**Product brief: 17-DoF dexterous robot hand, right hand**

**Who and why**
- Robotics labs that teach arms to use ordinary tools. Grippers can't do it, and most many-jointed hands cost more than the arm.

**What it must do**
- 17 independently driven degrees of freedom, with position and effort read from each drive over one USB link.
- Grip a 1.5 kg cordless drill. Carry 0.3 kg on one fingertip, pushed forward or sideways.
- Hold these loads for ten minutes in any attitude.
- Close from open to fist in 1 s, unloaded.
- Fingers bend at least 90° at the knuckle and spread 25° to each side.

**Size and mass**
- Four straight fingers: 125 mm across at most, to fit a tool handle.
- Open hand with cables: within 260 x 300 x 190 mm. Everything but the mains supply rides on the hand.
- Mass: 2.5 kg at most.

**Must fit**
- Arm flange ISO 9409-1-50-4-M6: four M6 on a 50 mm circle, 31.5 mm pilot, 6 mm dowel.
- The lab's supply: 12 V, 240 W.
- The arm's stop circuit: pressing stop, or a broken stop wire, removes all drive power.

**Environment and service**
- Dry rooms, 10 to 30 °C.
- The lab can replace a torn finger with hand tools, leaving the palm assembled.

**Business**
- 100 hands a year.
- Cost to build: €6,000 at most, for a selling price near €10,000.
- We are a small robotics maker with a machine shop, printers, assembly and an electronics bench. Regular suppliers do sheet metal, castings, plastics, rubber, springs, gears, finishing and circuit boards.

**Design reasoning**

**Where seventeen axes go**

Each digit needs to bend at the knuckle, swing sideways and curl. That takes 15 drives and leaves two. I could give two fingers a separately driven end joint, but then the fingers would be unequal and the palm would stay a flat plate. I put both drives in the palm instead. One crease folds the four-finger section forward by 60°, the other folds the thumb section by 70°, and the two sections can close round a handle. The end joint of each finger shares a tendon with its middle joint, so there are 21 joints on 17 drives. Separate drives for those four joints would add four servos, and servos are the largest item in the €6,000.

At 100 hands a year I don't develop motor modules. I buy servos that contain motor, gears, driver and encoder on one three-wire bus: twelve XM430 (28.5 x 46.5 x 34 mm) and five XC330 (20 x 34 x 23 mm). They weigh 12 x 82 + 5 x 23 = 1,099 g.

A forearm would take this weight off the fingers. But each finger tendon would then cross the finger crease, and its length would change with every fold. So each tendon servo rides on the same section as its digit. The price is a heavy four-finger section, about 1.2 kg by estimate, which the crease has to lift.

**Knuckles in a 29 mm pitch**

A fingertip lies 106.5 mm from its knuckle axle, so 0.3 kg asks 0.3 x 9.81 x 0.1065 = 0.31 N m. A servo on the axle could give that, but with its horn it is 36 mm long. Four 23 mm fingers within 125 mm allow a pitch of (125 - 23)/3 = 34 mm at most. The servo therefore moves behind the knuckle and drives it through open spur gears of 17, 17 and 34 teeth, module 0.8. The idler runs on a brass bushing that stands on a corner screw of the servo, 13.6 mm from the shaft, which is the centre distance of two 17-tooth gears. The knuckle gets 0.6 x 2 x 0.85 = 1.02 N m continuously.

The current limit allows 1.9 N m. That is 1.9/0.0136 = 140 N on the teeth, or 140/(4.2 x 0.8 x 0.30) = 139 MPa at the root of an idler tooth. Printed PLA would break, so the gears are hobbed in 7075-T6 and hard anodised. The carrier and the bearing holders are milled from the same alloy, because their walls are only a few millimetres thick. Each axle turns in two 12 x 18 x 4 bearings. A holder pair is 28.8 mm wide over its bearing plates, which leaves 0.2 mm to the next one.

The small servo sits in the carrier's fork. Its horn is screwed to the front arm, a spacer turns in the rear arm, and the case swings with the finger. Sideways, 0.3 kg at 81.5 mm from this pivot needs 0.24 N m, and the servo gives 0.2 N m continuously. A larger one would widen the finger, so this one needs a 2:1 gear stage, which gives 0.2 x 2 x 0.85 = 0.34 N m but may deepen the finger.

**One line, two joints**

Pins and return springs at nine curl joints would be many small parts. I use nine moulded TPU flexures, 1.8 mm thick and free over 8 mm. Their slots lean 10° each, so a flexure is already bent by 20° in a straight digit and keeps the tendon taut. At full curl a finger's flexure strains by 0.9 x 1.92/8 = 22%. Its life is to be tested.

The tendon is a 0.99 mm monofilament rated at 445 N, on a pulley of 11 mm radius. A stalled servo would pull 4.1/0.011 = 373 N, too near the rating for a knotted line, so current is limited to 113 N. The line passes under the knuckle axle in a round groove at 5 mm radius. Its effect on the knuckle is thus the same at every angle, and the controller can correct for it. A full close winds in about 25 mm for the curl and 5 x 1.92 = 10 mm for the knuckle. At the servo's 276°/s this takes 0.65 s. Half the pulley radius would double the pull but take 1.3 s, over the limit.

**Three frames and two creases**

The finger crease gets the stronger servo, with 0.82 N m continuous. With the fingers level, the section's own weight takes about 0.6 N m by estimate. One loaded fingertip adds up to 0.3 x 9.81 x 0.151 = 0.44 N m, and four add 1.7 N m. The 3 N m limit covers this, but only for short spells. So the crease needs 2:1 gears too: 0.82 x 2 x 0.85 = 1.39 N m exceeds what one loaded fingertip asks when level (1.04 N m). But the section's servos also lie behind the crease, so a sloping hand can ask more; that and the drill's share have to be worked out. That goes for the thumb crease as well: its 0.6 N m bears 1.5 kg only up to 0.6/(1.5 x 9.81) = 0.041 m from the axis, and the thumb's knuckle lies at 49 mm. On the thumb's tip, 0.3 kg asks 0.3 x 9.81 x 0.142 = 0.42 N m. The thumb section's own weight comes on top of both.

Each crease servo rides in the moving section and is held by a yoke of the heel frame, horn on one side and idler on the other. Without power, the finger section rests on shoulders at 0° and on ears at 62°.

The two moving frames are full of servo bays, and the heel frame joins two yokes at 53°. Milling them would take many set-ups, and aluminium would more than double the weight of the frame that the crease lifts. Moulds for such shapes don't pay at 100 a year. So I print the frames in PLA, the heel frame solid. PLA softens not far above 50 °C, so the servos shut down at 50 °C.

The arm mount stands behind the palm, in depth that the finger section already needs, and carries the electrics. Its M6 screws bear on brass sleeves, because PLA would creep under their clamping force.

**What touches the tool**

The digits have 1.5 mm TPU skins moulded over sintered PA12 bones; PLA would soften in the melt. The palm pads are flat, so they are 1 mm NBR sheet, cut by laser and bonded to printed cores. No tool is needed for them.

**Power, leads and the stop**

A splitter board feeds seven branches, each with a 3 A fuse. A digit draws 0.85 + 0.7 + 0.6 = 2.15 A at its limits. The hand draws 5 x 2.15 + 1.7 + 1.5 = 14 A, or 168 W. A single supply switch that failed closed would leave the power on, so two stand in series. Each is held on by its own normally closed loop, and a press or a broken wire cuts it. While both are open, two resistors hold the line between them at 6 V. A stuck switch pulls it up to 12 V or down to the dead servos, and then the board lets neither close. Leads to the side servos are 240 mm long, and 300 mm for middle and ring, whose tendon servos lie furthest back. They stand in loops that give way as the knuckles bend.

The servos have no brakes, so a stop drops the tool. A 4 mm steel eye therefore lies under one flange screw, which is 4 mm longer than the others, and an elastic lanyard 0.3 m long comes with the hand; of these, only the eye is in the model yet. A drill that falls twice that length and stretches the lanyard by 80 mm pulls 2 x 1.5 x 9.81 x 0.68/0.08 = 250 N. The pull acts on the eye's outer rim, up to 19 mm from the screw's head, and bends the 12 mm wide eye with 250 x 19/32 = 148 MPa, less than two thirds of the 235 MPa that mild steel bears before it yields. A dab of glue keeps the eye in place until the hand is screwed to the arm.

**Building it, and changing a finger**

Servos are built up aside with their gears or pulleys and slid into the frames. In both moving sections the digits go in last, just before the pad; the mount follows. The leads go in with their servos and are plugged into the splitter at the end. A finger is a box pushed over its side servo and held by four M2 screws. With the knuckle bent forward these screws are in reach. The side servo's lead has to be unplugged and its tie cut, and the tendon's knot at the fingertip undone.

**Against the brief**

- 17 drives, each with position and effort over USB: met. The two joints on one tendon are not measured separately.
- Drill grip: not shown. The load on both creases comes first (point 3); then the grip is to be tested.
- 0.3 kg on a fingertip: forward the knuckle holds it (1.02 against 0.31 N m), but with the fingers level the finger crease does so only for short spells, so it is missed there. The curl is to be tested. On the thumb it isn't shown until its section's weight is known. Sideways it is missed as a steady load, which ends below 0.25 kg, since the finger's own weight takes a share.
- Ten minutes in any attitude: missed with the fingers level, where the finger crease is overloaded. Until the gears of point 3 are in, steady loads are left to fingers hanging or upright. Even there ten minutes aren't shown: the weight behind the crease has to be reckoned, and the servos tried in a 30 °C room against their 50 °C shutdown. A hard thumb pinch is also for short spells.
- Close in 1 s: 0.65 s at no-load speed; to be tested against the flexures.
- Knuckle bend: met, 110° against 90°.
- Spread: met outward by index and little finger, at 28° or more against 25°. Missed toward a straight neighbour, because only 6 mm lies between the fingers. A finger bent out of the row has its full 30°. Even a 34 mm pitch leaves only 11 mm, so I ask the buyer: may the neighbour bend aside?
- Width over the fingers: met, 3 x 29 + 23 = 110 mm against 125 mm.
- Envelope: about 230 x 271 x 165 mm with the bus leads, against 260 x 300 x 190 mm. The supply, stop and USB cables aren't in the model yet, so it isn't shown with them; their plugs and bends have to be drawn.
- Mass: 1.8 to 2.0 kg by estimate; to be weighed.
- Flange and supply: met, with four M6 on a 50 mm circle, a 31.5 mm pilot and a 6 mm dowel, and 168 W of the 240 W at 12 V.
- Stop: met by the circuit, even if one of the two switches fails closed; to be tried with either one stuck. There are no brakes, so a stop also frees the grip and drops the load. The lanyard and its eye are sized to catch a drill; that is to be tested.
- 10 to 30 °C: the servos' heating in PLA is to be tested. The open gears and unsealed servos suit only dry, clean rooms.
- Finger replacement: met by the layout; the time is to be tested.
- €6,000: not costed; the whole hand has to be before release. The shared tendons, printed frames and sheet pads serve it.

**To do next**

The model that follows doesn't have the gears of point 3 yet; all four points hold up its release.
1. Try the stop with either switch stuck.
2. Drop the drill on its lanyard.
3. Work out the drill's share and the sections' own weight at both creases, in the worst attitude, then find room for the gears there and at the side servos, and cost them.
4. Settle the spread with the buyer.

design.py (build123d, millimetres) builds the pieces and their assembly, and ends with product, the parts list, where each made piece names the folder of its shop programs. Part 1 of 3:

FILE: design.py
"""Right hand: five tendon digits and a palm with two creases, 21 joints on 17 bus servos.

Hand frame: x toward the thumb, y from the palm face to the back, z from the heel to the fingertips.
Knuckle frame: origin on the axle, x along it, y to the back, z along the digit.
Thumb frame: origin at the foot of the thumb crease, -x along the crease, y to the back, z along the thumb.
"""
from collections import defaultdict, namedtuple
from functools import cache
from math import acos, atan2, cos, degrees, hypot, pi, radians, sin, sqrt, tan

from build123d import *


LEAD_IN = 0.3  # chamfer on seats and shaft ends
LIFT = 50.6  # height of the heel over the thumb's tip, the lowest point

# Large servo, Dynamixel XM430: origin on the axis at the case's face under the horn, tail toward -y
XM_W, XM_L, XM_D, XM_NOSE = 28.5, 46.5, 34, 11.25
XM_TAIL = XM_L - XM_NOSE
XM_CORNER_X, XM_CORNER_Y = 11, (8, -32)  # M2.5 on 22 x 40
XM_SIDE_Y, XM_SIDE_Z, XM_SIDE_TAP = (-4, -28), (-11, -23), 3  # M2.5 on 24 x 12
XM_SUNK_D, XM_SUNK = 4.5, 3  # the counterbore of a corner screw
XM_HORN_D, XM_HORN_T, XM_HORN_PCD = 20.5, 2, 16  # eight M2
XM_SHAFT_D, XM_SHAFT_IN, XM_BOSS_H, XM_CENTRE_TAP = 8, 6, 2, 7  # the boss on the horn is as wide as the shaft
XM_SOCKET_AT, XM_NOTCH = (11.5, -16), (13, 6)  # a bus socket stands in a notch, so long and deep, in each edge of the back
# Small servo, Dynamixel XC330
XC_W, XC_L, XC_D, XC_NOSE = 20, 34, 23, 9.5
XC_CORNER_X, XC_CORNER_Y = 8, (7.5, -22.5)  # M2 tapping on 16 x 30
XC_HORN_D, XC_HORN_T, XC_HORN_PCD = 16, 3, 12
XC_SOCKET_AT, XC_NOTCH = (7.5, -12), (11, 4)
PLUG_W, PLUG_T, PLUG_L, PLUG_IN, PLUG_FIT = 9.5, 3.8, 6.5, 5.5, 0.04  # JST EHR-3, held in its socket by friction
ADAPTER_L, ADAPTER_W, ADAPTER_H = 48, 18, 15
WIRE_D, PIN_PITCH, HEADER_H = 1.4, 2.5, 6  # a bus lead has three wires of 21 AWG; a socket on the board

# Digits: x, height of the knuckle axle, side of the gear
PITCH, AXLE_Y = 29, 20
Finger = namedtuple("Finger", "x z hand")
FINGERS = {"little": Finger(-1.5 * PITCH, 104, -1), "ring": Finger(-PITCH / 2, 111.5, 1), "middle": Finger(PITCH / 2, 113.5, -1), "index": Finger(1.5 * PITCH, 106, 1)}
SIDES = ((-1, "little", "ring"), (1, "index", "middle"))  # side of the palm, outer and inner finger
THUMB_X, THUMB_Z = -53, 49
DIGITS = (*FINGERS, "thumb")

MODULE, PINION_TEETH, AXLE_TEETH, BACKLASH = 0.8, 17, 34, 0.06
GEAR_IN, GEAR_W = 3.8, 5.5  # the axle gear: inner face from the digit's middle, and width
GEAR_GAP, PINION_W, PINION_CLEAR = 3.7, 4.2, 0.3  # the small gears: gap to the servo, width, and gap to the carrier
GEAR_OUT, PINION_TOP = GEAR_IN + GEAR_W, GEAR_GAP + PINION_W
TEETH_IN, GEAR_FACE_D = GEAR_IN + PINION_CLEAR, 24  # the axle gear's teeth stand back from its inner face, clear of the next finger's servo
PINION_R, AXLE_GEAR_R = MODULE * (PINION_TEETH + 2) / 2, MODULE * (AXLE_TEETH + 2) / 2
IDLER_REACH = MODULE * (PINION_TEETH + AXLE_TEETH) / 2 + 0.1  # with room for the scatter of the printed seats
IDLER_DROP = {"outer": 8.25, "inner": 12.5, "thumb": 5.25}  # below the axle; the servos' seats fall on whole layers of the print
SECTOR, KEY_FLAT, KEY_PLAY, END_FLAT, END_FLAT_ANGLE = 55, 7, 0.05, 10.5, 145  # the teeth's middle below that line; the flats of the axle gear
BUSH_D, BUSH_PLAY, BUSH_FOOT_D, BUSH_SPIGOT, BUSH_FLANGE_D, BUSH_FLANGE_T, BUSH_SEAT, BUSH_RECESS_D, BUSH_BORE = 6.5, 0.05, 6.1, 2.5, 8, 0.6, 5.4, 4.7, 2.6
IDLER_RECESS_D, IDLER_RECESS = 8.5, 0.7
HORN_PLATE_T, DRIVE_AF, DRIVE_PLAY, DRIVE_D = 1.5, 10, 0.04, 11.4  # the hexagon between horn plate and horn gear
HORN_PILOT_D, HORN_GEAR_BORE, HORN_GEAR_SEAT, HORN_GEAR_RECESS_D = 8.1, 2.7, 6.4, 5
SMALL_HEAD_D, SMALL_SINK_D, SMALL_SUNK = 3.5, 3.7, 0.1  # countersunk M2 screws with small heads, JCIS 10-70

# Knuckle: bearings 6701, 12 x 18 x 4
AXLE_D, SEAT_D, BEARING_W, SHOULDER_D, JOURNAL_FIT, SEAT_FIT, END_PLAY = 12, 18, 4, 13.4, 0.01, 0.01, 0.1  # journals k5, seats N7
HUB_BORE, HUB_PLAY = 12.1, 0.03  # the carrier passes freely over the journal, and slides on a seat behind it
HOLDER_IN, HOLDER_OUT, HOLDER_R, HOLDER_FILLET, WINDOW_D = 9.6, 14.4, 11, 4.2, 15.6
HOLDER_BACK, BACK_Z = 12.6, (-7, 3.2)  # the flat that leans on a strut of the frame
BRIDGE_Y, BRIDGE_Z, BOLT_X, BOLT_Z, BOLT_GRIP, BOLT_HOLE_D, BOLT_RECESS_D = (-1, 6), (-23.3, -14.8), (-2.5, 7.5), -20, 4.3, 2.8, 4.8
FOOT_Z = -30  # a bridge without a wing runs on below its bolts, for their leverage
PAIR_SCREWS, PAIR_TAP, PAIR_DRILL, REBATE = ((1.6, -17), (3.4, -20.8)), 4.8, 5.5, 0.8  # between the two halves
WING_X, WING_Y, WING_Z, WING_HOLE_X, WING_HOLE_Z, WING_GRIP, WING_HOLE_D, WING_RECESS_D = (13.5, 33.8), (4, 9.5), (-37.5, -1.5), 18.5, (-7, -25.3), 2.5, 3.3, 6
GUIDE_END, GUIDE_Y, BELL_R, BELL_DEPTH = 3.2, 10.2, 4, 2.3  # the tendon's guide behind the hub, and the radius that the tendon bends over
WRAP_R, WAIST_W = 5, 2  # the tendon runs under the axle in a round groove, at this radius
SLOT_W, SLOT_FLOOR = 2.5, ((HOLDER_R, 1.5), (-4.5, 1.5), (-9, 21))  # its way through the hub is an open slot
# Carrier: a fork round the side servo
SWING_Z, HUB_R, HUB_FLAT, ARM_W, ARM_T = 25, 8, 7.7, 17.6, 3
WEB_Z, REAR_Y, REAR_R, REAR_BEVEL, STEM_Y, CARRIER_FILLET = (8.2, 11), (25, 27.5), 6, 3, 21.5, 3.2
CROSS_BOLT_X, CROSS_HOLE_D, CROSS_DEPTH, CROSS_RELIEF, TENDON_HOLE_D, SPACER_D, SPACER_PLAY, SPACER_FLOOR = -5.8, 2.7, 16.7, 3, 2, 8, 0.2, 2
HORN_SEAT, DRILL_POINT = 1.3, 0.75
XC_FRONT = -HUB_R + ARM_T + XC_HORN_T
XC_BACK = XC_FRONT + XC_D

# Phalanges: side view as (depth behind the pad, z), widths at both ends, depth of the skin at both ends, radius of the edges and of a tip's corners, the tendon's hole, and the z of its rounded lips
PAD_Y, SKIN, DRAFT, BONE_BACK = -16, 1.5, 1, 13.5
Phalanx = namedtuple("Phalanx", "profile widths cap radius nose tendon lips")
FLEXURE_T, FLEXURE_GAP, BULB_D, BULB_IN, KEYHOLE_PLAY, LAND, THUMB_LAND = 1.8, 8, 3.2, 2.8, 0.2, 0.9, 1.4  # about a fifth of strain at full curl
BULB_Z = FLEXURE_GAP / 2 + BULB_IN
PRELOAD = 10  # each keyhole leans so far toward the pad: the flat flexure is bent even in a straight digit, and keeps the tendon taut
BEAD_D, BEAD_W, BEAD_IN = 4.1, 2, 2.5  # a bead near the end of each bulb snaps in as the flexure slides home
PIP, DIP, THUMB_IP = (10.5, 43.5), (10.5, 69), (8, 64)  # the flexures' middles
FLEXURE_W, THUMB_FLEXURE_W, BLEND = 22.8, 29.6, 1


def land(hinge, way, rise=LAND):
    """Where a notch's slope ends, beside its flexure."""
    return hinge[0] - FLEXURE_T / 2 - rise, hinge[1] + way * FLEXURE_GAP / 2


FINGER_ROOT = Phalanx(((0, 8.5), (0, 31), land(PIP, -1), (BONE_BACK, land(PIP, -1)[1]), (BONE_BACK, 8.5)), (23, 23), (4.5, 4.5), 1.8, 0, ((4, 21), (2.7, 36)), (30,))
FINGER_MIDDLE = Phalanx((land(PIP, 1), (0, 53.5), (1, 59), land(DIP, -1), (BONE_BACK, land(DIP, -1)[1]), (BONE_BACK, land(PIP, 1)[1])), (23, 23), (6, 6), 1.8, 0, ((4.4, 48), (4.6, 64)), (53.2, 58.8))
FINGER_TIP = Phalanx((land(DIP, 1), (1.5, 80.5), (7.5, 106.5), (15, 106.5), (15, land(DIP, 1)[1])), (23, 19), (6, 12), 2.4, 3.5, ((5.3, 74), (8.5, 93)), (79.3,))
THUMB_ROOT = Phalanx(((0, 18), (0, 41.5), land(THUMB_IP, -1, THUMB_LAND), (BONE_BACK, land(THUMB_IP, -1)[1]), (BONE_BACK, 18)), (30, 30), (4.5, 4.5), 1.8, 0, ((5.6, 23), (1.2, 52)), ())
THUMB_TIP = Phalanx((land(THUMB_IP, 1), (0, 71.5), (2.5, 93), (11.5, 93), (11.5, land(THUMB_IP, 1)[1])), (30, 26), (4.5, 8), 3.4, 9, ((2.8, 67), (6.5, 83)), (72.5,))
TENDON_BOSS_D, KNOT_D, ROOT_PLATE, THUMB_SKIN_END, LIP_R = 4, 5, 7.5, 46.5, 3
FACET_X, FACET_ANGLE = 6.5, 18
DENT_R, DENT, DENT_Z = 5, 0.25, {FINGER_ROOT: 27.5, THUMB_ROOT: 39}  # in the pad, below the tendon's mouth
BOX_Z, BOX_PLAY, BOX_REAR, BOX_END, THUMB_BOX_END = 18, 0.2, 1.8, 1.6, 6.5
WINDOW_Y, THUMB_WINDOW_Y, WINDOW_Z = (20, 26), (14.5, 22), (32, 43)
CHANNEL_W, CHANNEL_Z, BAR_Z, BAR_T = 10.4, 34, (42.5, 44.5), 1.2  # the side servo's lead lies in the back of a finger's box, clear of the deck when the knuckle bends back
PULLEY_R, PULLEY_RIM_R, PULLEY_T, PULLEY_SUNK, TENDON_D = 11, 12.5, 4.5, 0.3, 0.99
GROOVE_Z = (0.7, 2.5, 4)  # floor, top of the root and top of the slope: room for a dead turn, which takes the pull off the knot

# Palm
PALM_W, SEAM, CREASE_Z, CREASE_FOOT, CREASE_ANGLE = 112, 0.3, 69, -16.5, 53
ARCH = ((-PALM_W / 2, 105.5), (5, 114), (PALM_W / 2, 108.5))
HEEL_R, THENAR_R, THENAR_REACH, THENAR_BULGE = 17, 13, 41.5, 60
PAD_SKIN = 1
CORE_Y, TONGUE_T, TONGUE_Y, TAIL_RELIEF = (PAD_SKIN, PAD_SKIN + 3), 3, 17, 0.4
HEEL_REST_Z, THENAR_REST_X = (45, 48, 53), -64  # the frames bear the cores under a grip: foot, top and root of the rest on a yoke arm, and the end of the thumb frame's front edge
FLEXED_ROOM, LIP_Z, THUMB_LIP_Z, LIP_BESIDE = 24, CREASE_Z - 13.5, CREASE_Z - 25, -15.5  # where the cores end, for the digits and the creases to fold
CREASE_Y, CREASE_X, THUMB_CREASE_Y, THUMB_CREASE_X = 18.25, -49.5, 15.5, -10  # axes and horn faces of the crease servos
YOKE_R, YOKE_T, YOKE_GRIP = 11, 5.1, 3.1  # lets an M2 x 5 fill the horn's thread and stop short of the case
HORN_TURN = -11  # keeps the crease horns' screws away from the yokes' channels
FOLD_STOP, STOP_R = 62, 15.5  # an ear on each arm of the finger crease's yoke meets a knuckle holder
# Four-finger lower palm
FLOOR, PLAY, BAY_PLAY, RIB_T, HAUNCH = 4, 0.2, 0.25, 2.5, 10
SEAT_T, SERVO_HOLE_D, FREE_HOLE_D = 2.5, 2.7, 2.9  # an M2.5 x 5 stops 0.5 short of the floor of a side hole; ISO 273 fine and medium
BLOCK_Y, BLOCK_TOP, BLOCK_STEP_X, BLOCK_X = (42, 89, 100), 8, 81.5, 88.5
TOWER_X, TOWER_Y, TOWER_TOP = (61.7, 66), (45.5, 88, 100), 147.5
TOWER_RIB_X, RIB_Y, RIB_TOP = 56.5, (44, 48), 137  # the stepped ribs on the towers' fronts
PLUG_SLOT_X = (34.5, 45)  # the outer tendon servos' leads come up through the deck behind the fingers
DECK_Y, DECK_Z, DECK_X, SLOT_X, SLOT_END = (60, 130, 147), (146, 150.5), 57, 15, 131
OUTER_T_AT, INNER_T_AT = (50.25, 75.25), (17, 101)  # the tendon servos' axes; under load their cases bear on each other and on the beam
BEAM_Y, BEAM_Z, KEEL_W = (57, 60.8), (104.5, 122), 8
SILL_X, SILL_Y, SILL_Z, SILL_SCREWS = (0.5, 52), (12, 26), (76, 82.5), (5, 44)
HOUSING_BACK, HOUSING_FLOOR, HOUSING_WALL_X, HOUSING_SCREWS = 141, (103, 107), (52, 55), (-9.6, 9.6)
HOUSING_SCREW_Y, HOUSING_GRIP, VENT_X, VENT_Y = 141, 2.5, (18, 50.5), (105, 132)
LOOP_X, LOOP_Y, LOOP_Z, LOOP_R, EDGE_R = 18, 150, 171, 12, 8  # the middle and ring fingers' leads: centre and radius of the service loop, and the bend round the deck's edge
# Heel frame and arm mount
HEEL_BACK, HEEL_BOTTOM, HEEL_SCREWS = (54.5, 61), 6, (-44, -36.5)
HEEL_WEB_Y, HEEL_WEB_Z = 40, (-16, -21, -28)  # the web's front edge; in the thumb frame its face, and its back at that edge and at the back plate
MOUNT_SCREWS, MOUNT_PINS, PIN_D, PIN_L = ((-46, 13), (-20, 18), (-46, 38), (-20, 38)), ((-48, 25.5), (-17, 28)), 3, 10
PIN_DEPTHS = (PIN_L / 2, PIN_L / 2 + 0.5)  # in the heel frame and in the arm mount
PIN_SLOT = (4.4, 3.2)  # the second dowel only keeps the mount from turning: its slot points at the first
MOUNT_HOLE_D = 3.6  # ISO 273 coarse, since the dowels locate the mount
MOUNT_X, MOUNT_T, MOUNT_GRIP, FLANGE_Z, FLANGE_AT = (-54, -12), 8, 6, (-30, -22), (-28, 93)
FLANGE_D, FLANGE_PCD, PILOT_D, PILOT_H, FLANGE_PIN_D = 66, 50, 31.5, 3, 6  # ISO 9409-1-50-4-M6
SLEEVE_D, SLEEVE_BORE, SLEEVE_FIT, WEB_X = 9, 6.6, 0.04, (-36, -30)
EYE_REACH, EYE_W, EYE_T, EYE_BORE = 18, 12, 4, 7  # the lanyard's eye, from the flange screw outward
PANEL_X, PANEL_Y, PANEL_TOP, POST_H = (-58, 2), (119, 124), 60, 4
BOARD_L, BOARD_W, BOARD_T, BOARD_CORNER, BOARD_Z, BOARD_HOLES, BOARD_HOLE_D = 58, 48, 1.6, 2, 35, (50, 40), 3.2
BOARD_SOCKETS = [(x, y) for y in (13, 2) for x in (-18.75, -6.25, 6.25, 18.75)]
INLET_AT, STOP_AT, CAPACITOR_AT, LAMP_AT = (-11.5, -17.5), (12, -19), (21, -10), (-24, -9)
SHROUD_ROOM, SHROUD_WALL, TIE_X, TIE_Z = 3, 1.4, (-51, -43, -13, -5), (2, 7)
ADAPTER_Z, COVER_WALL, COVER_EAR, EAR_T = -11, 1.6, 14.5, 2.5

X, Y, Z = Vector(1, 0, 0), Vector(0, 1, 0), Vector(0, 0, 1)
THUMB = Pos(CREASE_FOOT, 0, 0) * Rot(0, 180 - CREASE_ANGLE, 0)
Train = namedtuple("Train", "idler horn top bottom front back")


def train(kind):
    """A knuckle drive seen along its axle: the idler stands on the servo's upper front corner screw."""
    idler = (sqrt(IDLER_REACH**2 - IDLER_DROP[kind] ** 2), -IDLER_DROP[kind])
    y, z = idler[0] + XM_CORNER_Y[0], idler[1] - XM_CORNER_X
    return Train(idler, (y, z), z + XM_W / 2, z - XM_W / 2, y - XM_NOSE, y + XM_TAIL)


def frame(origin, z_dir, y_dir):
    return Location(Plane(origin, x_dir=Vector(y_dir).cross(Vector(z_dir)), z_dir=z_dir))


def point(at, *xyz):
    return (at * Pos(*xyz)).position


def way(at, direction):
    return point(at, *direction) - at.position


def knuckle_servo_at(kind, hand):
    """In the knuckle frame. Outer servos lie outboard of their gears, inner ones behind the knuckle."""
    face, horn = (GEAR_OUT - PINION_TOP, hand) if kind == "inner" else (GEAR_IN + PINION_CLEAR + PINION_TOP, -hand)
    return frame((hand * face, *train(kind).horn), horn * X, -Y)


def kind_of(name):
    return name if name == "thumb" else "outer" if abs(FINGERS[name].x) > PITCH else "inner"


def knuckle_at(name):
    return Pos(THUMB_X, AXLE_Y, THUMB_Z) if name == "thumb" else Pos(FINGERS[name].x, AXLE_Y, FINGERS[name].z)


def tendon_servo_at(kind, side=1):
    if kind == "outer":
        return frame((side * OUTER_T_AT[0], OUTER_T_AT[1], DECK_Z[0] - XM_D), -Z, side * X)
    if kind == "inner":
        return frame((side * INNER_T_AT[0], INNER_T_AT[1], DECK_Z[0] - XM_W / 2), -side * X, -Y)
    return frame((THUMB_X + XM_HORN_T + PULLEY_T / 2, 72.25, THUMB_Z + train("thumb").top + FLOOR + XM_W / 2), -X, -Y)


def side_holes(servo, toward, rows=XM_SIDE_Y):
    """The side holes in that face of a large servo which looks toward a direction."""
    x = XM_W / 2 * round(way(servo, X).dot(toward))
    return [point(servo, x, y, z) for y in rows for z in XM_SIDE_Z]


def back_holes(servo):
    return [point(servo, x, y, -XM_D) for x in (-XM_CORNER_X, XM_CORNER_X) for y in XM_CORNER_Y]


def circle_of(diameter, angles):
    return [(diameter / 2 * cos(radians(a)), diameter / 2 * sin(radians(a))) for a in angles]


def hexagon(across_flats):
    return circle_of(across_flats / cos(pi / 6), range(0, 360, 60))


def yoke_faces(servo, up):
    """Where the arms of a yoke meet the horn and the idler: z points into the arm, and y the way that the servo comes from.

    The fork is wider than the servo by its play; the idler's screws draw it out that far.
    """
    return [frame(point(servo, 0, 0, z), way(servo, out), up) for z, out in ((XM_HORN_T, Z), (-XM_D - XM_HORN_T - PLAY, -Z))]


SIDE_SERVO = frame((0, XC_FRONT, SWING_Z), -Y, -Z)
FINGER_CREASE = frame((CREASE_X, CREASE_Y, CREASE_Z), -X, Z)
THUMB_CREASE = frame((THUMB_CREASE_X, THUMB_CREASE_Y, 0), X, -Y)
IDLER_SCREWS = (225, 270, 315)
# Each arm of a yoke, with the angles of its screws: all of the horn's that a driver reaches, and three in the idler
YOKES = {"finger crease": list(zip(yoke_faces(FINGER_CREASE, Z), (range(225 + HORN_TURN, 405, 45), IDLER_SCREWS))),
         "thumb crease": list(zip(yoke_faces(THUMB * THUMB_CREASE, way(THUMB, Z)), (range(180 + HORN_TURN, 405, 45), IDLER_SCREWS)))}
PULLEY_HOLES, XC_HORN_HOLES = circle_of(XM_HORN_PCD, (0, 90, 180, 270)), circle_of(XC_HORN_PCD, (45, 135, 225, 315))
PLATE_HOLES = circle_of(XM_HORN_PCD, (45, 135, 225, 315))
XC_CORNERS = [(x, y) for x in (-XC_CORNER_X, XC_CORNER_X) for y in XC_CORNER_Y]
BOARD_AT = frame((FLANGE_AT[0], PANEL_Y[1] + POST_H, BOARD_Z), Y, Z)
BOARD_SCREWS = [(i * BOARD_HOLES[0] / 2, k * BOARD_HOLES[1] / 2) for i in (-1, 1) for k in (-1, 1)]
ADAPTER_AT = frame((FLANGE_AT[0], PANEL_Y[1], ADAPTER_Z), Y, Z)
THENAR_SCREWS, THUMB_END = (19, 30), -4.5  # in the thumb frame's end wall
CHEEK_X, CHEEK_FRONT, CHEEK_TOP, CHEEK_R, THUMB_TOWER_R = (THUMB_X - 18.3, THUMB_X - 15.3), 6.5, 57, 7, 3.5


# Features, made in the part that is being built
def block(x, y, z, mode=Mode.ADD):
    with Locations((min(x), min(y), min(z))):
        Box(abs(x[1] - x[0]), abs(y[1] - y[0]), abs(z[1] - z[0]), align=Align.MIN, mode=mode)


def slab(axis, corners, ends, mode=Mode.ADD, at=Location()):
    """A polygon extruded between two ends on an axis; its corners are given in the other two axes."""
    low = min(ends)
    spots = [{"x": (low, a, b), "y": (a, low, b), "z": (a, b, low)}[axis] for a, b in corners]
    outline = Face(Wire.make_polygon([point(at, *p) for p in spots]))
    extrude(outline, max(ends) - low, dir=way(at, {"x": X, "y": Y, "z": Z}[axis]), mode=mode)


def rod(starts, direction, d, length, mode=Mode.SUBTRACT):
    with Locations([Plane(p, z_dir=direction) for p in starts]):
        Cylinder(d / 2, length, align=(Align.CENTER, Align.CENTER, Align.MIN), mode=mode)


def screw_holes(faces, out, d, grip, head_d=0, head_room=0):
    """Clearance holes from the face that is clamped, outward, with room for the heads."""
    rod(faces, out, d, grip)
    if head_room:
        rod([Vector(p) + out * grip for p in faces], out, head_d, head_room)


def servo_screw_holes(faces, out, head_room=2, close=2):
    """The first holes, next to the horn, are a close fit, so that their screws also locate the servo; the far ones are free."""
    for k, face in enumerate(faces):
        screw_holes([face], out, SERVO_HOLE_D if k < close else FREE_HOLE_D, SEAT_T, 5.2, head_room)


def cone(starts, direction, first_d, last_d, length, mode=Mode.SUBTRACT):
    with Locations([Plane(p, z_dir=direction) for p in starts]):
        Cone(first_d / 2, last_d / 2, length, align=(Align.CENTER, Align.CENTER, Align.MIN), mode=mode)


def bay(x, front, back, end, low, high):
    """Room for a servo that slides in from the back along its floor, with a flared mouth."""
    top = high + BAY_PLAY
    slab("x", [(front - PLAY, low), (back, low), (back + 3, low - 1), (end, low - 1), (end, top + 1), (back + 3, top + 1), (back, top), (front - PLAY, top)], x, Mode.SUBTRACT)


def plug_windows(sockets, depth, length=11):
    """Openings in the wall behind a servo's back, through which its plugs pass."""
    for at in sockets:
        slab("z", [(i * length / 2, k * (PLUG_T / 2 + 0.5)) for i, k in ((-1, -1), (1, -1), (1, 1), (-1, 1))], (0, depth), Mode.SUBTRACT, at)


def bell_mouth(mouth, out):
    """Flares a tendon hole."""
    r = TENDON_HOLE_D / 2
    rim = r + BELL_R - sqrt(BELL_R**2 - BELL_DEPTH**2)
    outline = Wire([Edge.make_tangent_arc((r, 0, -BELL_DEPTH), Z, (rim, 0, 0)), *Wire.make_polygon([(rim, 0, 0), (0, 0, 0), (0, 0, -BELL_DEPTH), (r, 0, -BELL_DEPTH)], close=False).edges()])
    revolve(Plane(mouth, z_dir=out) * Face(outline), Axis(mouth, out), mode=Mode.SUBTRACT)


def countersunk_holes(mouths, out, depth, across=SMALL_SINK_D, sunk=0):
    """For M2 countersunk screws."""
    cone([Vector(p) - out * sunk for p in mouths], -out, across, 2.2, (across - 2.2) / 2)
    rod(mouths, -out, 2.2, depth)
    if sunk:
        rod(mouths, -out, across, sunk)


def dowel_holes(pins, out, depth):
    """Blind and reamed, in the faces where heel frame and arm mount meet."""
    mouths = [Vector(x, HEEL_BACK[1], z) for x, z in pins]
    rod(mouths, out, PIN_D, depth)
    cone([p + out * depth for p in mouths], out, PIN_D, 0.2, DRILL_POINT)


def insert_holes(mouths, inward, d):
    """For heat-set inserts 4 long."""
    rod(mouths, inward, d + 1, 5)


def turned(*corners):
    """A profile of (radius, z) revolved about z."""
    revolve(Face(Wire.make_polygon([(r, 0, z) for r, z in corners])), Axis.Z)


# Bought parts
CAP_HEADS = {2: (3.8, 2, 1.5), 2.5: (4.5, 2.5, 2), 3: (5.5, 3, 2.5)}  # across, high, key
BUTTON_HEADS = {2.5: (4.7, 1.4, 1.5), 3: (5.7, 1.65, 2)}


def shank(d, length, top=0):
    return (d / 2, top), (d / 2, 0.12 * d - length), (0.38 * d, -length), (0, -length)


def socket(top, key, depth):
    slab("z", hexagon(key), (top - depth, top), Mode.SUBTRACT)


def make_cap_screw(d, length):
    across, high, key = CAP_HEADS[d]
    with BuildPart() as screw:
        turned((0, high), (0.45 * across, high), (across / 2, 0.9 * high), (across / 2, 0), *shank(d, length))
        socket(high, key, 0.55 * high)
    return screw.part


def make_button_screw(d, length):
    across, high, key = BUTTON_HEADS[d]
    with BuildPart() as screw:
        turned((0, high), (0.21 * across, high), (0.45 * across, 0.4 * high), (across / 2, 0.15 * high), (across / 2, 0), *shank(d, length))
        socket(high, key, 0.65 * high)
    return screw.part


def make_countersunk_screw(length):
    with BuildPart() as screw:
        turned((0, 0), (2.24, 0), *shank(2, length, -1.24))
        socket(0, 1.3, 0.8)
    return screw.part


def make_small_head_screw(length):
    with BuildPart() as screw:
        turned((0, 0), (SMALL_HEAD_D / 2, 0), *shank(2, length, 1 - SMALL_HEAD_D / 2))
        with PolarLocations(0, 2, angular_range=180):
            Box(1.8, 0.4, 1.4, mode=Mode.SUBTRACT)
    return screw.part


def make_dowel():
    r = PIN_D / 2
    with BuildPart() as dowel:
        turned((0, 0), (r - LEAD_IN, 0), (r, LEAD_IN), (r, PIN_L - LEAD_IN), (r - LEAD_IN, PIN_L), (0, PIN_L))
    return dowel.part


def make_tapping_screw(d, length):
    with BuildPart() as screw:
        turned((0, 0.83 * d), (0.64 * d, 0.83 * d), (0.95 * d, 0.45 * d), (0.95 * d, 0), (d / 2, 0), (d / 2, 0.8 * d - length), (0.1 * d, -length), (0, -length))
        with Locations((0, 0, 0.83 * d)), PolarLocations(0, 2, angular_range=180):
            Box(d, 0.22 * d, 0.8 * d, mode=Mode.SUBTRACT)
    return screw.part


def make_ring(bore, outside, low, high):
    """Sleeves and heat-set inserts."""
    with BuildPart() as ring:
        turned((bore / 2, low), (outside / 2, low), (outside / 2, high), (bore / 2, high))
    return ring.part


def make_inner_ring():
    return make_ring(AXLE_D, 13.8, 0, BEARING_W)


def make_outer_ring():
    """With its balls and seals."""
    with BuildPart() as ring:
        turned((6.95, 0.3), (8.2, 0.3), (8.2, 0), (SEAT_D / 2, 0), (SEAT_D / 2, BEARING_W), (8.2, BEARING_W), (8.2, BEARING_W - 0.3), (6.95, BEARING_W - 0.3))
    return ring.part


def plug_body(fit=0):
    """Keyed by a bevelled corner; the contacts point to -z."""
    w, t = (PLUG_W + fit) / 2, (PLUG_T + fit) / 2
    return [(-w, -t), (w, -t), (w, t - 1), (w - 1, t), (-w, t)]


def make_plug():
    with BuildPart() as plug:
        slab("z", plug_body(PLUG_FIT), (-PLUG_IN, PLUG_L - PLUG_IN))
    return plug.part


def back_sockets(at, notch, depth):
    return [frame((side * at[0], at[1], notch[1] - depth), -Z, side * X) for side in (-1, 1)]


def socket_notches(sockets, notch):
    """Open to the back and to the side; a lead may leave either way."""
    for at in sockets:
        slab("z", [(-notch[0] / 2, -2.5), (notch[0] / 2, -2.5), (notch[0] / 2, 5), (-notch[0] / 2, 5)], (0, notch[1]), Mode.SUBTRACT, at)
        slab("z", plug_body(), (-PLUG_IN, 0), Mode.SUBTRACT, at)


XM_SOCKETS, XC_SOCKETS = back_sockets(XM_SOCKET_AT, XM_NOTCH, XM_D), back_sockets(XC_SOCKET_AT, XC_NOTCH, XC_D)
ADAPTER_SOCKET = frame((-ADAPTER_L / 2, 0, ADAPTER_H / 2), -X, Z)
XM_NOSE_CORNERS = [(x, XM_CORNER_Y[0]) for x in (-XM_CORNER_X, XM_CORNER_X)]  # their long screws hold the case together, and the idler's takes the place of one
XM_TAPS = [((x, y, -XM_SUNK), -Z, 15) for x, y in XM_NOSE_CORNERS] + [((x, XM_CORNER_Y[1], 0), -Z, 5) for x, _ in XM_NOSE_CORNERS]
XM_TAPS += [(p, Z, 5) for p in back_holes(Location())] + [(p, -out, XM_SIDE_TAP) for out in (X, -X) for p in side_holes(Location(), out)]


@cache
def make_large_servo():
    with BuildPart() as case:
        block((-XM_W / 2, XM_W / 2), (-XM_TAIL, XM_NOSE), (-XM_D, 0))
        chamfer(case.edges().filter_by(Axis.Z), 1.5)
        for start, inward, depth in XM_TAPS:
            rod([start], inward, 2.5, depth)
        rod([(0, 0, 0)], -Z, XM_SHAFT_D + 0.1, XM_SHAFT_IN + 0.1)
        rod([(0, 0, -XM_D)], Z, XM_SHAFT_D + 0.1, 4.1)
        rod([(x, y, 0) for x, y in XM_NOSE_CORNERS], -Z, XM_SUNK_D, XM_SUNK)
        socket_notches(XM_SOCKETS, XM_NOTCH)
    return case.part


HORN_TAPS, HORN_TOP = circle_of(XM_HORN_PCD, range(0, 360, 45)), XM_HORN_T + XM_BOSS_H


@cache
def make_large_horn(shaft=XM_SHAFT_IN, centre_tap=0):
    """The stock horn on its output shaft; with a short spigot, the idler of a crease servo, whose bearing is left out"""
    r = XM_SHAFT_D / 2
    with BuildPart() as horn:
        turned((0, -shaft), (r, -shaft), (r, 0.05), (XM_HORN_D / 2, 0.05), (XM_HORN_D / 2, XM_HORN_T), (r, XM_HORN_T), (r, HORN_TOP - LEAD_IN), (r - LEAD_IN, HORN_TOP), (0, HORN_TOP))
        rod([(x, y, 0) for x, y in HORN_TAPS], Z, 2, XM_HORN_T)
        if centre_tap:  # where the horn's own screw gives way to a longer one
            rod([(0, 0, HORN_TOP)], -Z, 2.5, centre_tap)
    return horn.part


def make_small_servo():
    with BuildPart() as case:
        block((-XC_W / 2, XC_W / 2), (XC_NOSE - XC_L, XC_NOSE), (-XC_D, 0))
        fillet(case.edges().filter_by(Axis.Z), 2)
        rod([(x, y, -XC_D) for x, y in XC_CORNERS], Z, 1.6, 7)
        rod([(x, y, 0) for x, y in XC_CORNERS], -Z, 1.6, 4)
        rod([(0, 0, -XC_D)], Z, 2.1, 5)
        rod([(0, 0, 0)], -Z, 6.1, 4.1)
        socket_notches(XC_SOCKETS, XC_NOTCH)
    return case.part


def make_small_horn():
    with BuildPart() as horn:
        turned((0, -4), (3, -4), (3, 0.05), (XC_HORN_D / 2, 0.05), (XC_HORN_D / 2, XC_HORN_T), (0, XC_HORN_T))
        rod([(x, y, 0) for x, y in XC_HORN_HOLES], Z, 1.6, XC_HORN_T)
    return horn.part


def make_adapter():
    with BuildPart() as adapter:
        block((-ADAPTER_L / 2, ADAPTER_L / 2), (-ADAPTER_W / 2, ADAPTER_W / 2), (0, ADAPTER_H))
        fillet(adapter.edges().filter_by(Axis.Z), 2)
        slab("z", plug_body(), (-PLUG_IN, 0), Mode.SUBTRACT, ADAPTER_SOCKET)
        block((ADAPTER_L / 2 - 6, ADAPTER_L / 2), (-4.2, 4.2), (6, 8.6), Mode.SUBTRACT)  # USB-C socket
    return adapter.part


def tooth_ring(teeth):
    """Involute teeth of 20 degrees, one of them on +x."""
    pitch_r = MODULE * teeth / 2
    base, root, tip = pitch_r * cos(radians(20)), pitch_r - 1.25 * MODULE, pitch_r + MODULE
    involute = lambda r: tan(acos(base / r)) - acos(base / r) if r > base else 0
    half = lambda r: (pi * MODULE / 2 - BACKLASH) / (2 * pitch_r) + involute(pitch_r) - involute(r)
    polar = lambda r, a: (r * cos(a), r * sin(a), 0)
    start, edges = max(base, root), []
    radii = (start, start + 0.4 * (tip - start), tip)
    for k in range(teeth):
        a, step = 2 * pi * k / teeth, 2 * pi / teeth
        edges += [Edge.make_three_point_arc(*(polar(r, a + s * half(r)) for r in radii)) for s in (-1, 1)]
        edges.append(Edge.make_line(polar(tip, a - half(tip)), polar(tip, a + half(tip))))
        edges.append(Edge.make_line(polar(root, a + half(start)), polar(root, a + step - half(start))))
        if root < base:
            edges += [Edge.make_line(polar(root, a + s * half(base)), polar(base, a + s * half(base))) for s in (-1, 1)]
    return Face(Wire(edges))


def pinion_teeth():
    extrude(Pos(0, 0, GEAR_GAP) * tooth_ring(PINION_TEETH), PINION_W, dir=Z)


def make_horn_plate():
    """z = 0 is the servo's face."""
    top = XM_HORN_T + HORN_PLATE_T
    with BuildPart() as plate:
        rod([(0, 0, XM_HORN_T)], Z, XM_HORN_D, HORN_PLATE_T, Mode.ADD)
        slab("z", hexagon(DRIVE_AF), (XM_HORN_T, top), Mode.SUBTRACT)
        countersunk_holes([(x, y, top) for x, y in PLATE_HOLES], Z, HORN_PLATE_T)  # the XM430 horn's M2 on 16
    return plate.part


def make_horn_gear():
    """The horn's boss centres it, the horn plate drives its hexagon, and the centre screw holds it down."""
    with BuildPart() as gear:
        rod([(0, 0, XM_HORN_T)], Z, DRIVE_D, GEAR_GAP - XM_HORN_T, Mode.ADD)
        slab("z", hexagon(DRIVE_AF - DRIVE_PLAY), (XM_HORN_T, GEAR_GAP), Mode.INTERSECT)
        pinion_teeth()
        rod([(0, 0, XM_HORN_T)], Z, HORN_PILOT_D, XM_BOSS_H + PLAY)
        screw_holes([(0, 0, 0)], Z, HORN_GEAR_BORE, HORN_GEAR_SEAT, HORN_GEAR_RECESS_D, PINION_W)
    return gear.part


def make_idler_gear():
    """It runs in grease, with end play between the bushing's flange and the horn plate."""
    with BuildPart() as gear:
        pinion_teeth()
        screw_holes([(0, 0, 0)], Z, BUSH_D, PINION_TOP - IDLER_RECESS, IDLER_RECESS_D, IDLER_RECESS)
    return gear.part


# The bushing's outside as (diameter, z): a spigot for the servo's counterbore, a foot that clears the horn, the journal and the flange
SPIGOT_D, JOURNAL_D, JOURNAL_Z = XM_SUNK_D - 0.03, BUSH_D - BUSH_PLAY, (XM_HORN_T + HORN_PLATE_T, PINION_TOP - BUSH_FLANGE_T)
BUSH_OUTSIDE = [(SPIGOT_D - 2 * LEAD_IN, -BUSH_SPIGOT), (SPIGOT_D, LEAD_IN - BUSH_SPIGOT), (SPIGOT_D, 0), (BUSH_FOOT_D, 0), (BUSH_FOOT_D, JOURNAL_Z[0]), (JOURNAL_D, JOURNAL_Z[0] + LEAD_IN),
                (JOURNAL_D, JOURNAL_Z[1]), (BUSH_FLANGE_D, JOURNAL_Z[1]), (BUSH_FLANGE_D, PINION_TOP)]


def make_idler_bushing():
    """The spigot sets the first centre distance and takes the teeth's thrust off the screw."""
    with BuildPart() as bushing:
        turned((0, -BUSH_SPIGOT), *[(d / 2, z) for d, z in BUSH_OUTSIDE], (0, PINION_TOP))
        screw_holes([(0, 0, -BUSH_SPIGOT)], Z, BUSH_BORE, BUSH_SPIGOT + BUSH_SEAT, BUSH_RECESS_D, PINION_W)
    return bushing.part


AXLE_END, AXLE_CHAMFER, HUB_SEAT_D, HUB_SEAT_Z, WAIST_D = HOLDER_IN + BEARING_W, 0.4, HUB_BORE - HUB_PLAY, 0.6 - HOLDER_IN, 2 * WRAP_R - 1


def sector_outline(clear=0.0):
    """The three flats of the axle gear, as a polygon that runs on past the teeth."""
    c, s = cos(radians(END_FLAT_ANGLE)), sin(radians(END_FLAT_ANGLE))
    half = [(x, (END_FLAT + clear - x * c) / s) for x in (-KEY_FLAT, AXLE_GEAR_R + 1)]
    return half + [(x, -y) for x, y in reversed(half)]


def make_axle_gear():
    """Axle and gear in one; the teeth's middle lies on +x, and the key flat behind it drives the carrier."""
    r, seat, c = (AXLE_D + JOURNAL_FIT) / 2, HUB_SEAT_D / 2, AXLE_CHAMFER
    with BuildPart() as gear:
        extrude(Pos(0, 0, TEETH_IN) * tooth_ring(AXLE_TEETH), GEAR_OUT - TEETH_IN, dir=Z)
        rod([(0, 0, GEAR_IN)], Z, GEAR_FACE_D, GEAR_W, Mode.ADD)
        slab("z", sector_outline(), (GEAR_IN, GEAR_OUT), Mode.INTERSECT)
        turned((0, -AXLE_END), (r - c, -AXLE_END), (r, c - AXLE_END), (r, HUB_SEAT_Z - LEAD_IN), (seat, HUB_SEAT_Z), (seat, GEAR_IN), (SHOULDER_D / 2, GEAR_IN),
               (SHOULDER_D / 2, HOLDER_IN), (r, HOLDER_IN), (r, AXLE_END - c), (r - c, AXLE_END), (0, AXLE_END))
        with BuildSketch(Plane.XZ), Locations((WAIST_D / 2 + WAIST_W, 0)):  # the tendon's groove
            SlotOverall(2 * WAIST_W, WAIST_W)
        revolve(axis=Axis.Z, mode=Mode.SUBTRACT)
        rod([(-AXLE_D, 0, CROSS_BOLT_X)], X, 2.5, 2 * AXLE_D)
        rod([(seat, 0, CROSS_BOLT_X)], -X, CROSS_HOLE_D, CROSS_RELIEF)  # leads the bolt in
    return gear.part


SECTOR_WAY = Vector(0, cos(radians(SECTOR)), -sin(radians(SECTOR)))


def round_corners(sketch, *corners):
    for spot, radius in corners:
        fillet(sketch.vertices().sort_by_distance(spot)[0], radius)


def carrier_outline():
    """Seen along the axle, as (y, z): hub, front arm, web and rear arm."""
    front, inner = -HUB_R, ARM_T - HUB_R
    throat_z = WEB_Z[0] - CARRIER_FILLET
    throat = Vector(sqrt((HUB_R + CARRIER_FILLET) ** 2 - throat_z**2), throat_z)
    with BuildSketch() as outline:
        Polygon((front, 0), (0, 0), throat, (throat.X, WEB_Z[0]), (REAR_Y[1] - REAR_BEVEL, WEB_Z[0]), (REAR_Y[1], WEB_Z[0] + REAR_BEVEL), (REAR_Y[1], SWING_Z + REAR_R), (REAR_Y[0], SWING_Z + REAR_R),
                (REAR_Y[0], WEB_Z[1]), (inner, WEB_Z[1]), (inner, SWING_Z + ARM_W / 2), (front, SWING_Z + ARM_W / 2), align=None)
        with Locations(throat):
            Circle(CARRIER_FILLET, mode=Mode.SUBTRACT)
        Circle(HUB_R)
        with PolarLocations(HUB_FLAT + 1, 1, -SECTOR):
            Rectangle(2, HUB_R, mode=Mode.SUBTRACT)
        round_corners(outline, ((REAR_Y[0], WEB_Z[1]), CARRIER_FILLET), ((inner, WEB_Z[1]), CARRIER_FILLET))
    return outline.sketch.face()


def rear_arm_outline():
    """Seen from the back, as (x, z): an eye on a stem that clears the gears on either side."""
    with BuildSketch() as outline:
        Rectangle(2 * GEAR_IN, SWING_Z, align=(Align.CENTER, Align.MIN))
        with Locations((0, SWING_Z)):
            Circle(REAR_R)
        round_corners(outline, *[((x, SWING_Z - REAR_R), CARRIER_FILLET) for x in (-GEAR_IN, GEAR_IN)])
    return outline.sketch.face()


def key_face(y):
    """The height of the carrier's face that the axle gear's key flat bears on."""
    return (KEY_FLAT + KEY_PLAY + y * cos(radians(SECTOR))) / sin(radians(SECTOR))


def make_carrier(hand=1):
    half = ARM_W / 2
    with BuildPart() as carrier:
        extrude(Plane.YZ.offset(-half) * carrier_outline(), ARM_W, dir=X)
        slab("x", [(y, key_face(y)) for y in (-HUB_R - 1, STEM_Y)] + [(STEM_Y, -HUB_R), (-HUB_R - 1, -HUB_R)], (GEAR_IN, half), Mode.SUBTRACT)  # room for the gears
        rod([(-half, 0, 0)], -X, SHOULDER_D, HOLDER_IN - END_PLAY - half, Mode.ADD)  # the inner ring's shoulder
        with BuildPart(mode=Mode.SUBTRACT):
            block((-half, half), (STEM_Y, REAR_Y[1]), (0, 40))
            extrude(Plane.XZ.offset(-STEM_Y) * rear_arm_outline(), REAR_Y[1] - STEM_Y, dir=Y, mode=Mode.SUBTRACT)
        block((-half, half), (-HUB_R, ARM_T - HUB_R), (SWING_Z, 40), Mode.SUBTRACT)
        rod([(0, -HUB_R, SWING_Z)], Y, ARM_W, ARM_T, Mode.ADD)
        rod([(-HOLDER_IN, 0, 0)], X, HUB_BORE, HOLDER_IN + GEAR_IN)
        cone([GEAR_IN * X], -X, HUB_BORE + 2 * LEAD_IN, HUB_BORE - 2 * LEAD_IN, 2 * LEAD_IN)
        rod([(0, REAR_Y[0], SWING_Z)], Y, SPACER_D, ARM_T)
        screw_holes([(x, ARM_T - HUB_R, SWING_Z + z) for x, z in XC_HORN_HOLES], -Y, 2.2, HORN_SEAT, 4, ARM_T)
        slab("x", [*SLOT_FLOOR, (SLOT_FLOOR[-1][0], -HOLDER_R), (HOLDER_R, -HOLDER_R)], (-SLOT_W / 2, SLOT_W / 2), Mode.SUBTRACT)
        rod([SECTOR_WAY * HUB_FLAT + X * CROSS_BOLT_X], -SECTOR_WAY, CROSS_HOLE_D, CROSS_DEPTH)
        cone([SECTOR_WAY * (HUB_FLAT - CROSS_DEPTH) + X * CROSS_BOLT_X], -SECTOR_WAY, CROSS_HOLE_D, 0.2, DRILL_POINT)
        if hand < 0:
            mirror(about=Plane.YZ, mode=Mode.REPLACE)
    return carrier.part


def make_spacer():
    """Screwed to the side servo's back, it turns in the carrier's rear arm."""
    r, length = (SPACER_D - SPACER_PLAY) / 2, REAR_Y[1] - XC_BACK
    with BuildPart() as spacer:
        turned((1.45, 0), (r - 0.4, 0), (r, 0.4), (r, length), (2.6, length), (2.6, SPACER_FLOOR), (1.45, SPACER_FLOOR))
    return spacer.part

def holder_outline(wing=False, bottom=BRIDGE_Z[0]):
    """Seen along the axle, as (y, z): a ring on a leg, with a flat back."""
    (front, back), knee = BRIDGE_Y, BRIDGE_Z[1] + 1.6
    touch = atan2(BACK_Z[1], HOLDER_BACK) + acos(HOLDER_R / hypot(HOLDER_BACK, BACK_Z[1]))
    with BuildSketch() as outline:
        Polygon((front, 0), (front, bottom), (back, bottom), (back, knee), (HOLDER_BACK, BACK_Z[0]), (HOLDER_BACK, BACK_Z[1]), (HOLDER_R * cos(touch), HOLDER_R * sin(touch)), align=None)
        Circle(HOLDER_R)
        corners = [(front, -HOLDER_R), (back, knee)]
        if wing:
            with Locations((WING_Y[0], WING_Z[0])):
                Rectangle(WING_Y[1] - WING_Y[0], WING_Z[1] - WING_Z[0], align=Align.MIN)
            corners[1:] = (WING_Y[0], bottom), (WING_Y[1], BACK_Z[0] - 3)
        round_corners(outline, *[(corner, HOLDER_FILLET) for corner in corners])
    return outline.sketch.face()


def bridge_z(wing):
    return BRIDGE_Z[0] if wing else FOOT_Z, BRIDGE_Z[1]


def holder_plate(side, bottom=BRIDGE_Z[0]):
    extrude(Plane.YZ.offset(side * HOLDER_IN) * holder_outline(bottom=bottom), HOLDER_OUT - HOLDER_IN, dir=side * X)


def bearing_seat(side):
    """For a 6701; the window behind it lets a drift reach the inner ring."""
    mouth = (side * HOLDER_IN, 0, 0)
    rod([mouth], side * X, SEAT_D - SEAT_FIT, BEARING_W)
    rod([mouth], side * X, WINDOW_D, HOLDER_OUT - HOLDER_IN + LEAD_IN)
    cone([mouth], side * X, SEAT_D + 2 * LEAD_IN, SEAT_D - 2 * LEAD_IN, 2 * LEAD_IN)


def pair_holes(hand, x=HOLDER_IN + REBATE):
    return [(-hand * x, y, z) for y, z in PAIR_SCREWS]


def bolt_holes(hand):
    return [(hand * x, BRIDGE_Y[1], BOLT_Z) for x in BOLT_X]


def make_outer_holder(hand, wing=False):
    """The half beside the gear, with the bridge that is bolted to the palm. A wing is the front of a side block."""
    with BuildPart() as holder:
        holder_plate(hand, bridge_z(wing)[0])
        block((-hand * (HOLDER_IN + REBATE), hand * HOLDER_IN), BRIDGE_Y, bridge_z(wing))
        screw_holes(bolt_holes(hand), -Y, BOLT_HOLE_D, BOLT_GRIP, BOLT_RECESS_D, 6)
        rod(pair_holes(hand), hand * X, 2, PAIR_TAP)
        rod(pair_holes(hand), hand * X, 1.6, PAIR_DRILL)
        if wing:
            extrude(Plane.YZ.offset(hand * WING_X[0]) * holder_outline(wing), HOLDER_OUT - WING_X[0], dir=hand * X)
            block((hand * HOLDER_OUT, hand * WING_X[1]), WING_Y, WING_Z)
            screw_holes([(hand * WING_HOLE_X, WING_Y[1], z) for z in WING_HOLE_Z], -Y, WING_HOLE_D, WING_GRIP, WING_RECESS_D, 3)
        bearing_seat(hand)
    return holder.part


def make_inner_holder(hand):
    """The other half, with the bar that guides the tendon, and a rebate that squares it on the bridge."""
    with BuildPart() as holder:
        holder_plate(-hand)
        block((-hand * HOLDER_IN, -hand * (HOLDER_IN + REBATE)), (-HOLDER_R, HOLDER_R), BRIDGE_Z, Mode.SUBTRACT)
        block((-hand * HOLDER_IN, hand * GUIDE_END), (GUIDE_Y, HOLDER_BACK), (-BACK_Z[1], BACK_Z[1]))
        rod([(0, GUIDE_Y, 0)], Y, TENDON_HOLE_D, HOLDER_BACK - GUIDE_Y)
        bell_mouth(GUIDE_Y * Y, -Y)
        countersunk_holes(pair_holes(hand, HOLDER_OUT), -hand * X, HOLDER_OUT - HOLDER_IN)
        bearing_seat(-hand)
    return holder.part


def make_pulley():
    """z = 0 lies on the horn, whose boss centres it. The knot lies over the boss."""
    root, (floor, shoulder, rim) = PULLEY_R - TENDON_D / 2, GROOVE_Z
    with BuildPart() as pulley:
        turned((0, 0), (PULLEY_RIM_R, 0), (PULLEY_RIM_R, floor), (root, floor), (root, shoulder), (PULLEY_RIM_R, rim), (PULLEY_RIM_R, PULLEY_T), (0, PULLEY_T))
        countersunk_holes([(x, y, PULLEY_T) for x, y in PULLEY_HOLES], Z, PULLEY_T, 4.5, PULLEY_SUNK)
        rod([(0, 0, 0)], Z, XM_SHAFT_D + PLAY, PULLEY_T)
        rod([(0, 0, 3.7)], X + Y - Z / 4, 1.5, PULLEY_R)
    return pulley.part


def span(link):
    return min(z for _, z in link.profile), max(z for _, z in link.profile)


@cache
def phalanx_body(link, inset=0):
    """The outside of a phalanx, or with an inset the room inside its skin."""
    (z0, z1), back = span(link), max(y for y, _ in link.profile)
    half = lambda z: (link.widths[0] + (link.widths[1] - link.widths[0]) * (z - z0) / (z1 - z0)) / 2 - inset
    with BuildPart() as body:
        with BuildSketch(Plane.YZ) as side:
            Polygon(*[(y, z + 1 if link.nose and z == z1 else z) for y, z in link.profile], align=None)
            if inset:
                offset(amount=-inset, kind=Kind.INTERSECTION)
            fillet([v for v in side.vertices() if v.X < 4 + inset and z0 + 3 < v.Y < z1 - 3], 1.6 * link.radius - inset)
        extrude(amount=max(link.widths), both=True)
        with BuildSketch(Plane.XZ.offset(-back)) as plan:
            end = z1 - inset if link.nose else z1 + 2
            Polygon((-half(z0 - 2), z0 - 2), (half(z0 - 2), z0 - 2), (half(end), end), (-half(end), end), align=None)
            if link.nose:
                fillet(plan.vertices().group_by(Axis.Y)[-1], link.nose - inset)
        extrude(amount=back + 1, taper=DRAFT, mode=Mode.INTERSECT)
        if link.radius > inset + 0.5:
            flanks = [e for f in body.faces() if -0.1 < f.normal_at().Y < -0.01 for e in f.edges()]
            fillet([e for f in body.faces() if f.normal_at().Y < -0.3 for e in f.edges() if e in flanks], link.radius - inset)
        if link == THUMB_TIP:  # a facet on each side of its pad
            (y0, low), (y1, high) = link.profile[1:3]
            pad, reach = frame((0, y0 + inset / cos(radians(FACET_ANGLE)), low), Vector(0, y1 - y0, high - low).normalized(), Y), 10
            for side in (-1, 1):
                slab("z", [(side * (FACET_X + t), t * tan(radians(FACET_ANGLE))) for t in (-3, reach)] + [(side * (FACET_X + reach), -3)], (-6, 30), Mode.SUBTRACT, pad)
        if link in DENT_Z and not inset:
            with Locations(Plane((0, DENT - DENT_R, DENT_Z[link]), z_dir=X, x_dir=-Y)):
                Sphere(DENT_R, mode=Mode.SUBTRACT)
    return body.part


def parting(link, far=60, past=45):
    """Seen from the side, all that lies between the skin's rim and a far depth."""
    z0, z1 = span(link)
    slope = (link.cap[1] - link.cap[0]) / (z1 - z0)
    return [(link.cap[0] - past * slope, z0 - past), (link.cap[1] + past * slope, z1 + past), (far, z1 + past), (far, z0 - past)]


def along_tendon(link, d, mode):
    """The tendon's hole, or the boss round it. At a notch its lip rolls away toward the pad, where the tendon bends as the digit curls."""
    start, end = (Vector(0, *p) for p in link.tendon)
    rod([start], end - start, d, (end - start).length + 0.4, mode)
    for z in link.lips:
        out = (end - start).normalized() * (1 if z > (start.Z + end.Z) / 2 else -1)
        spot, roll = start + (end - start) * (z - start.Z) / (end.Z - start.Z), Y.cross(out).normalized()
        with BuildSketch(Plane(spot, x_dir=X, z_dir=out)) as section:
            Circle(d / 2 - 0.1)
        revolve(section.sketch, Axis(spot + roll.cross(out) * (LIP_R + TENDON_HOLE_D / 2), roll), 80, mode=mode)


@cache
def bone_room(link):
    """Where a phalanx has no skin: behind the rim, inside, round the tendon, and at the end of the thumb's long slope."""
    with BuildPart() as room:
        slab("x", parting(link), (-30, 30))
        add(phalanx_body(link, SKIN))
        along_tendon(link, TENDON_BOSS_D, Mode.ADD)
        if link == THUMB_ROOT:
            block((-30, 30), (0, BONE_BACK), (THUMB_SKIN_END, THUMB_IP[1]))
    return room.part


def make_skin(link):
    with BuildPart() as skin:
        add(phalanx_body(link))
        add(bone_room(link), mode=Mode.SUBTRACT)
    return skin.part


@cache
def plain_bone(link):
    """All of the phalanx but its skin."""
    with BuildPart() as bone:
        add(phalanx_body(link))
        add(bone_room(link), mode=Mode.INTERSECT)
    return bone.part


def keyholes(hinge, width):
    """The flexure slides in from +x."""
    bore = BULB_D + KEYHOLE_PLAY
    for way_in in (-1, 1):
        mouth = Vector(0, hinge[0], hinge[1] + way_in * FLEXURE_GAP / 2)
        at, web = Pos(mouth) * Rot(way_in * PRELOAD, 0, 0), (FLEXURE_T + KEYHOLE_PLAY) / 2
        slab("x", [(y, way_in * z) for y, z in ((-web, -1), (web, -1), (web, BULB_IN), (-web, BULB_IN))], (-width, width), Mode.SUBTRACT, at)
        bulb = point(at, 0, 0, way_in * BULB_IN)
        rod([bulb - X * width], X, bore, 2 * width)
        cone([bulb + X * (width / 2 - 0.7)], X, bore - 0.2, bore + 1, 1.2)
        for out in (X, -X):
            cone([bulb + X * (width / 2 - BEAD_IN)], out, BEAD_D + KEYHOLE_PLAY, bore - 0.2, BEAD_W / 2 + 0.1)


def make_flexure(width):
    """Drawn flat, as it is moulded: its bulbs press a few tenths into the leaning keyholes."""
    front, end = -FLEXURE_T / 2, (FLEXURE_GAP - KEYHOLE_PLAY) / 2
    with BuildPart() as flexure:
        for z in (-BULB_Z, BULB_Z):
            rod([(1 - width / 2, 0, z)], X, BULB_D, width - 1, Mode.ADD)
            cone([(1 - width / 2, 0, z)], -X, BULB_D, BULB_D - 1, 1, Mode.ADD)
            for out in (X, -X):
                cone([(width / 2 - BEAD_IN, 0, z)], out, BEAD_D, BULB_D - 0.2, BEAD_W / 2, Mode.ADD)
        block((-width / 2, width / 2), (-FLEXURE_T / 2, FLEXURE_T / 2), (-BULB_Z, BULB_Z))
        with BuildSketch(Plane.YZ):  # blends into the slopes of the notch
            Polygon((0, -end), (front - LAND, -end), (front, BLEND - end), (front, end - BLEND), (front - LAND, end), (0, end), align=None)
            fillet(vertices().group_by(Axis.X)[1], BLEND)
        extrude(amount=width / 2, both=True)
    return flexure.part
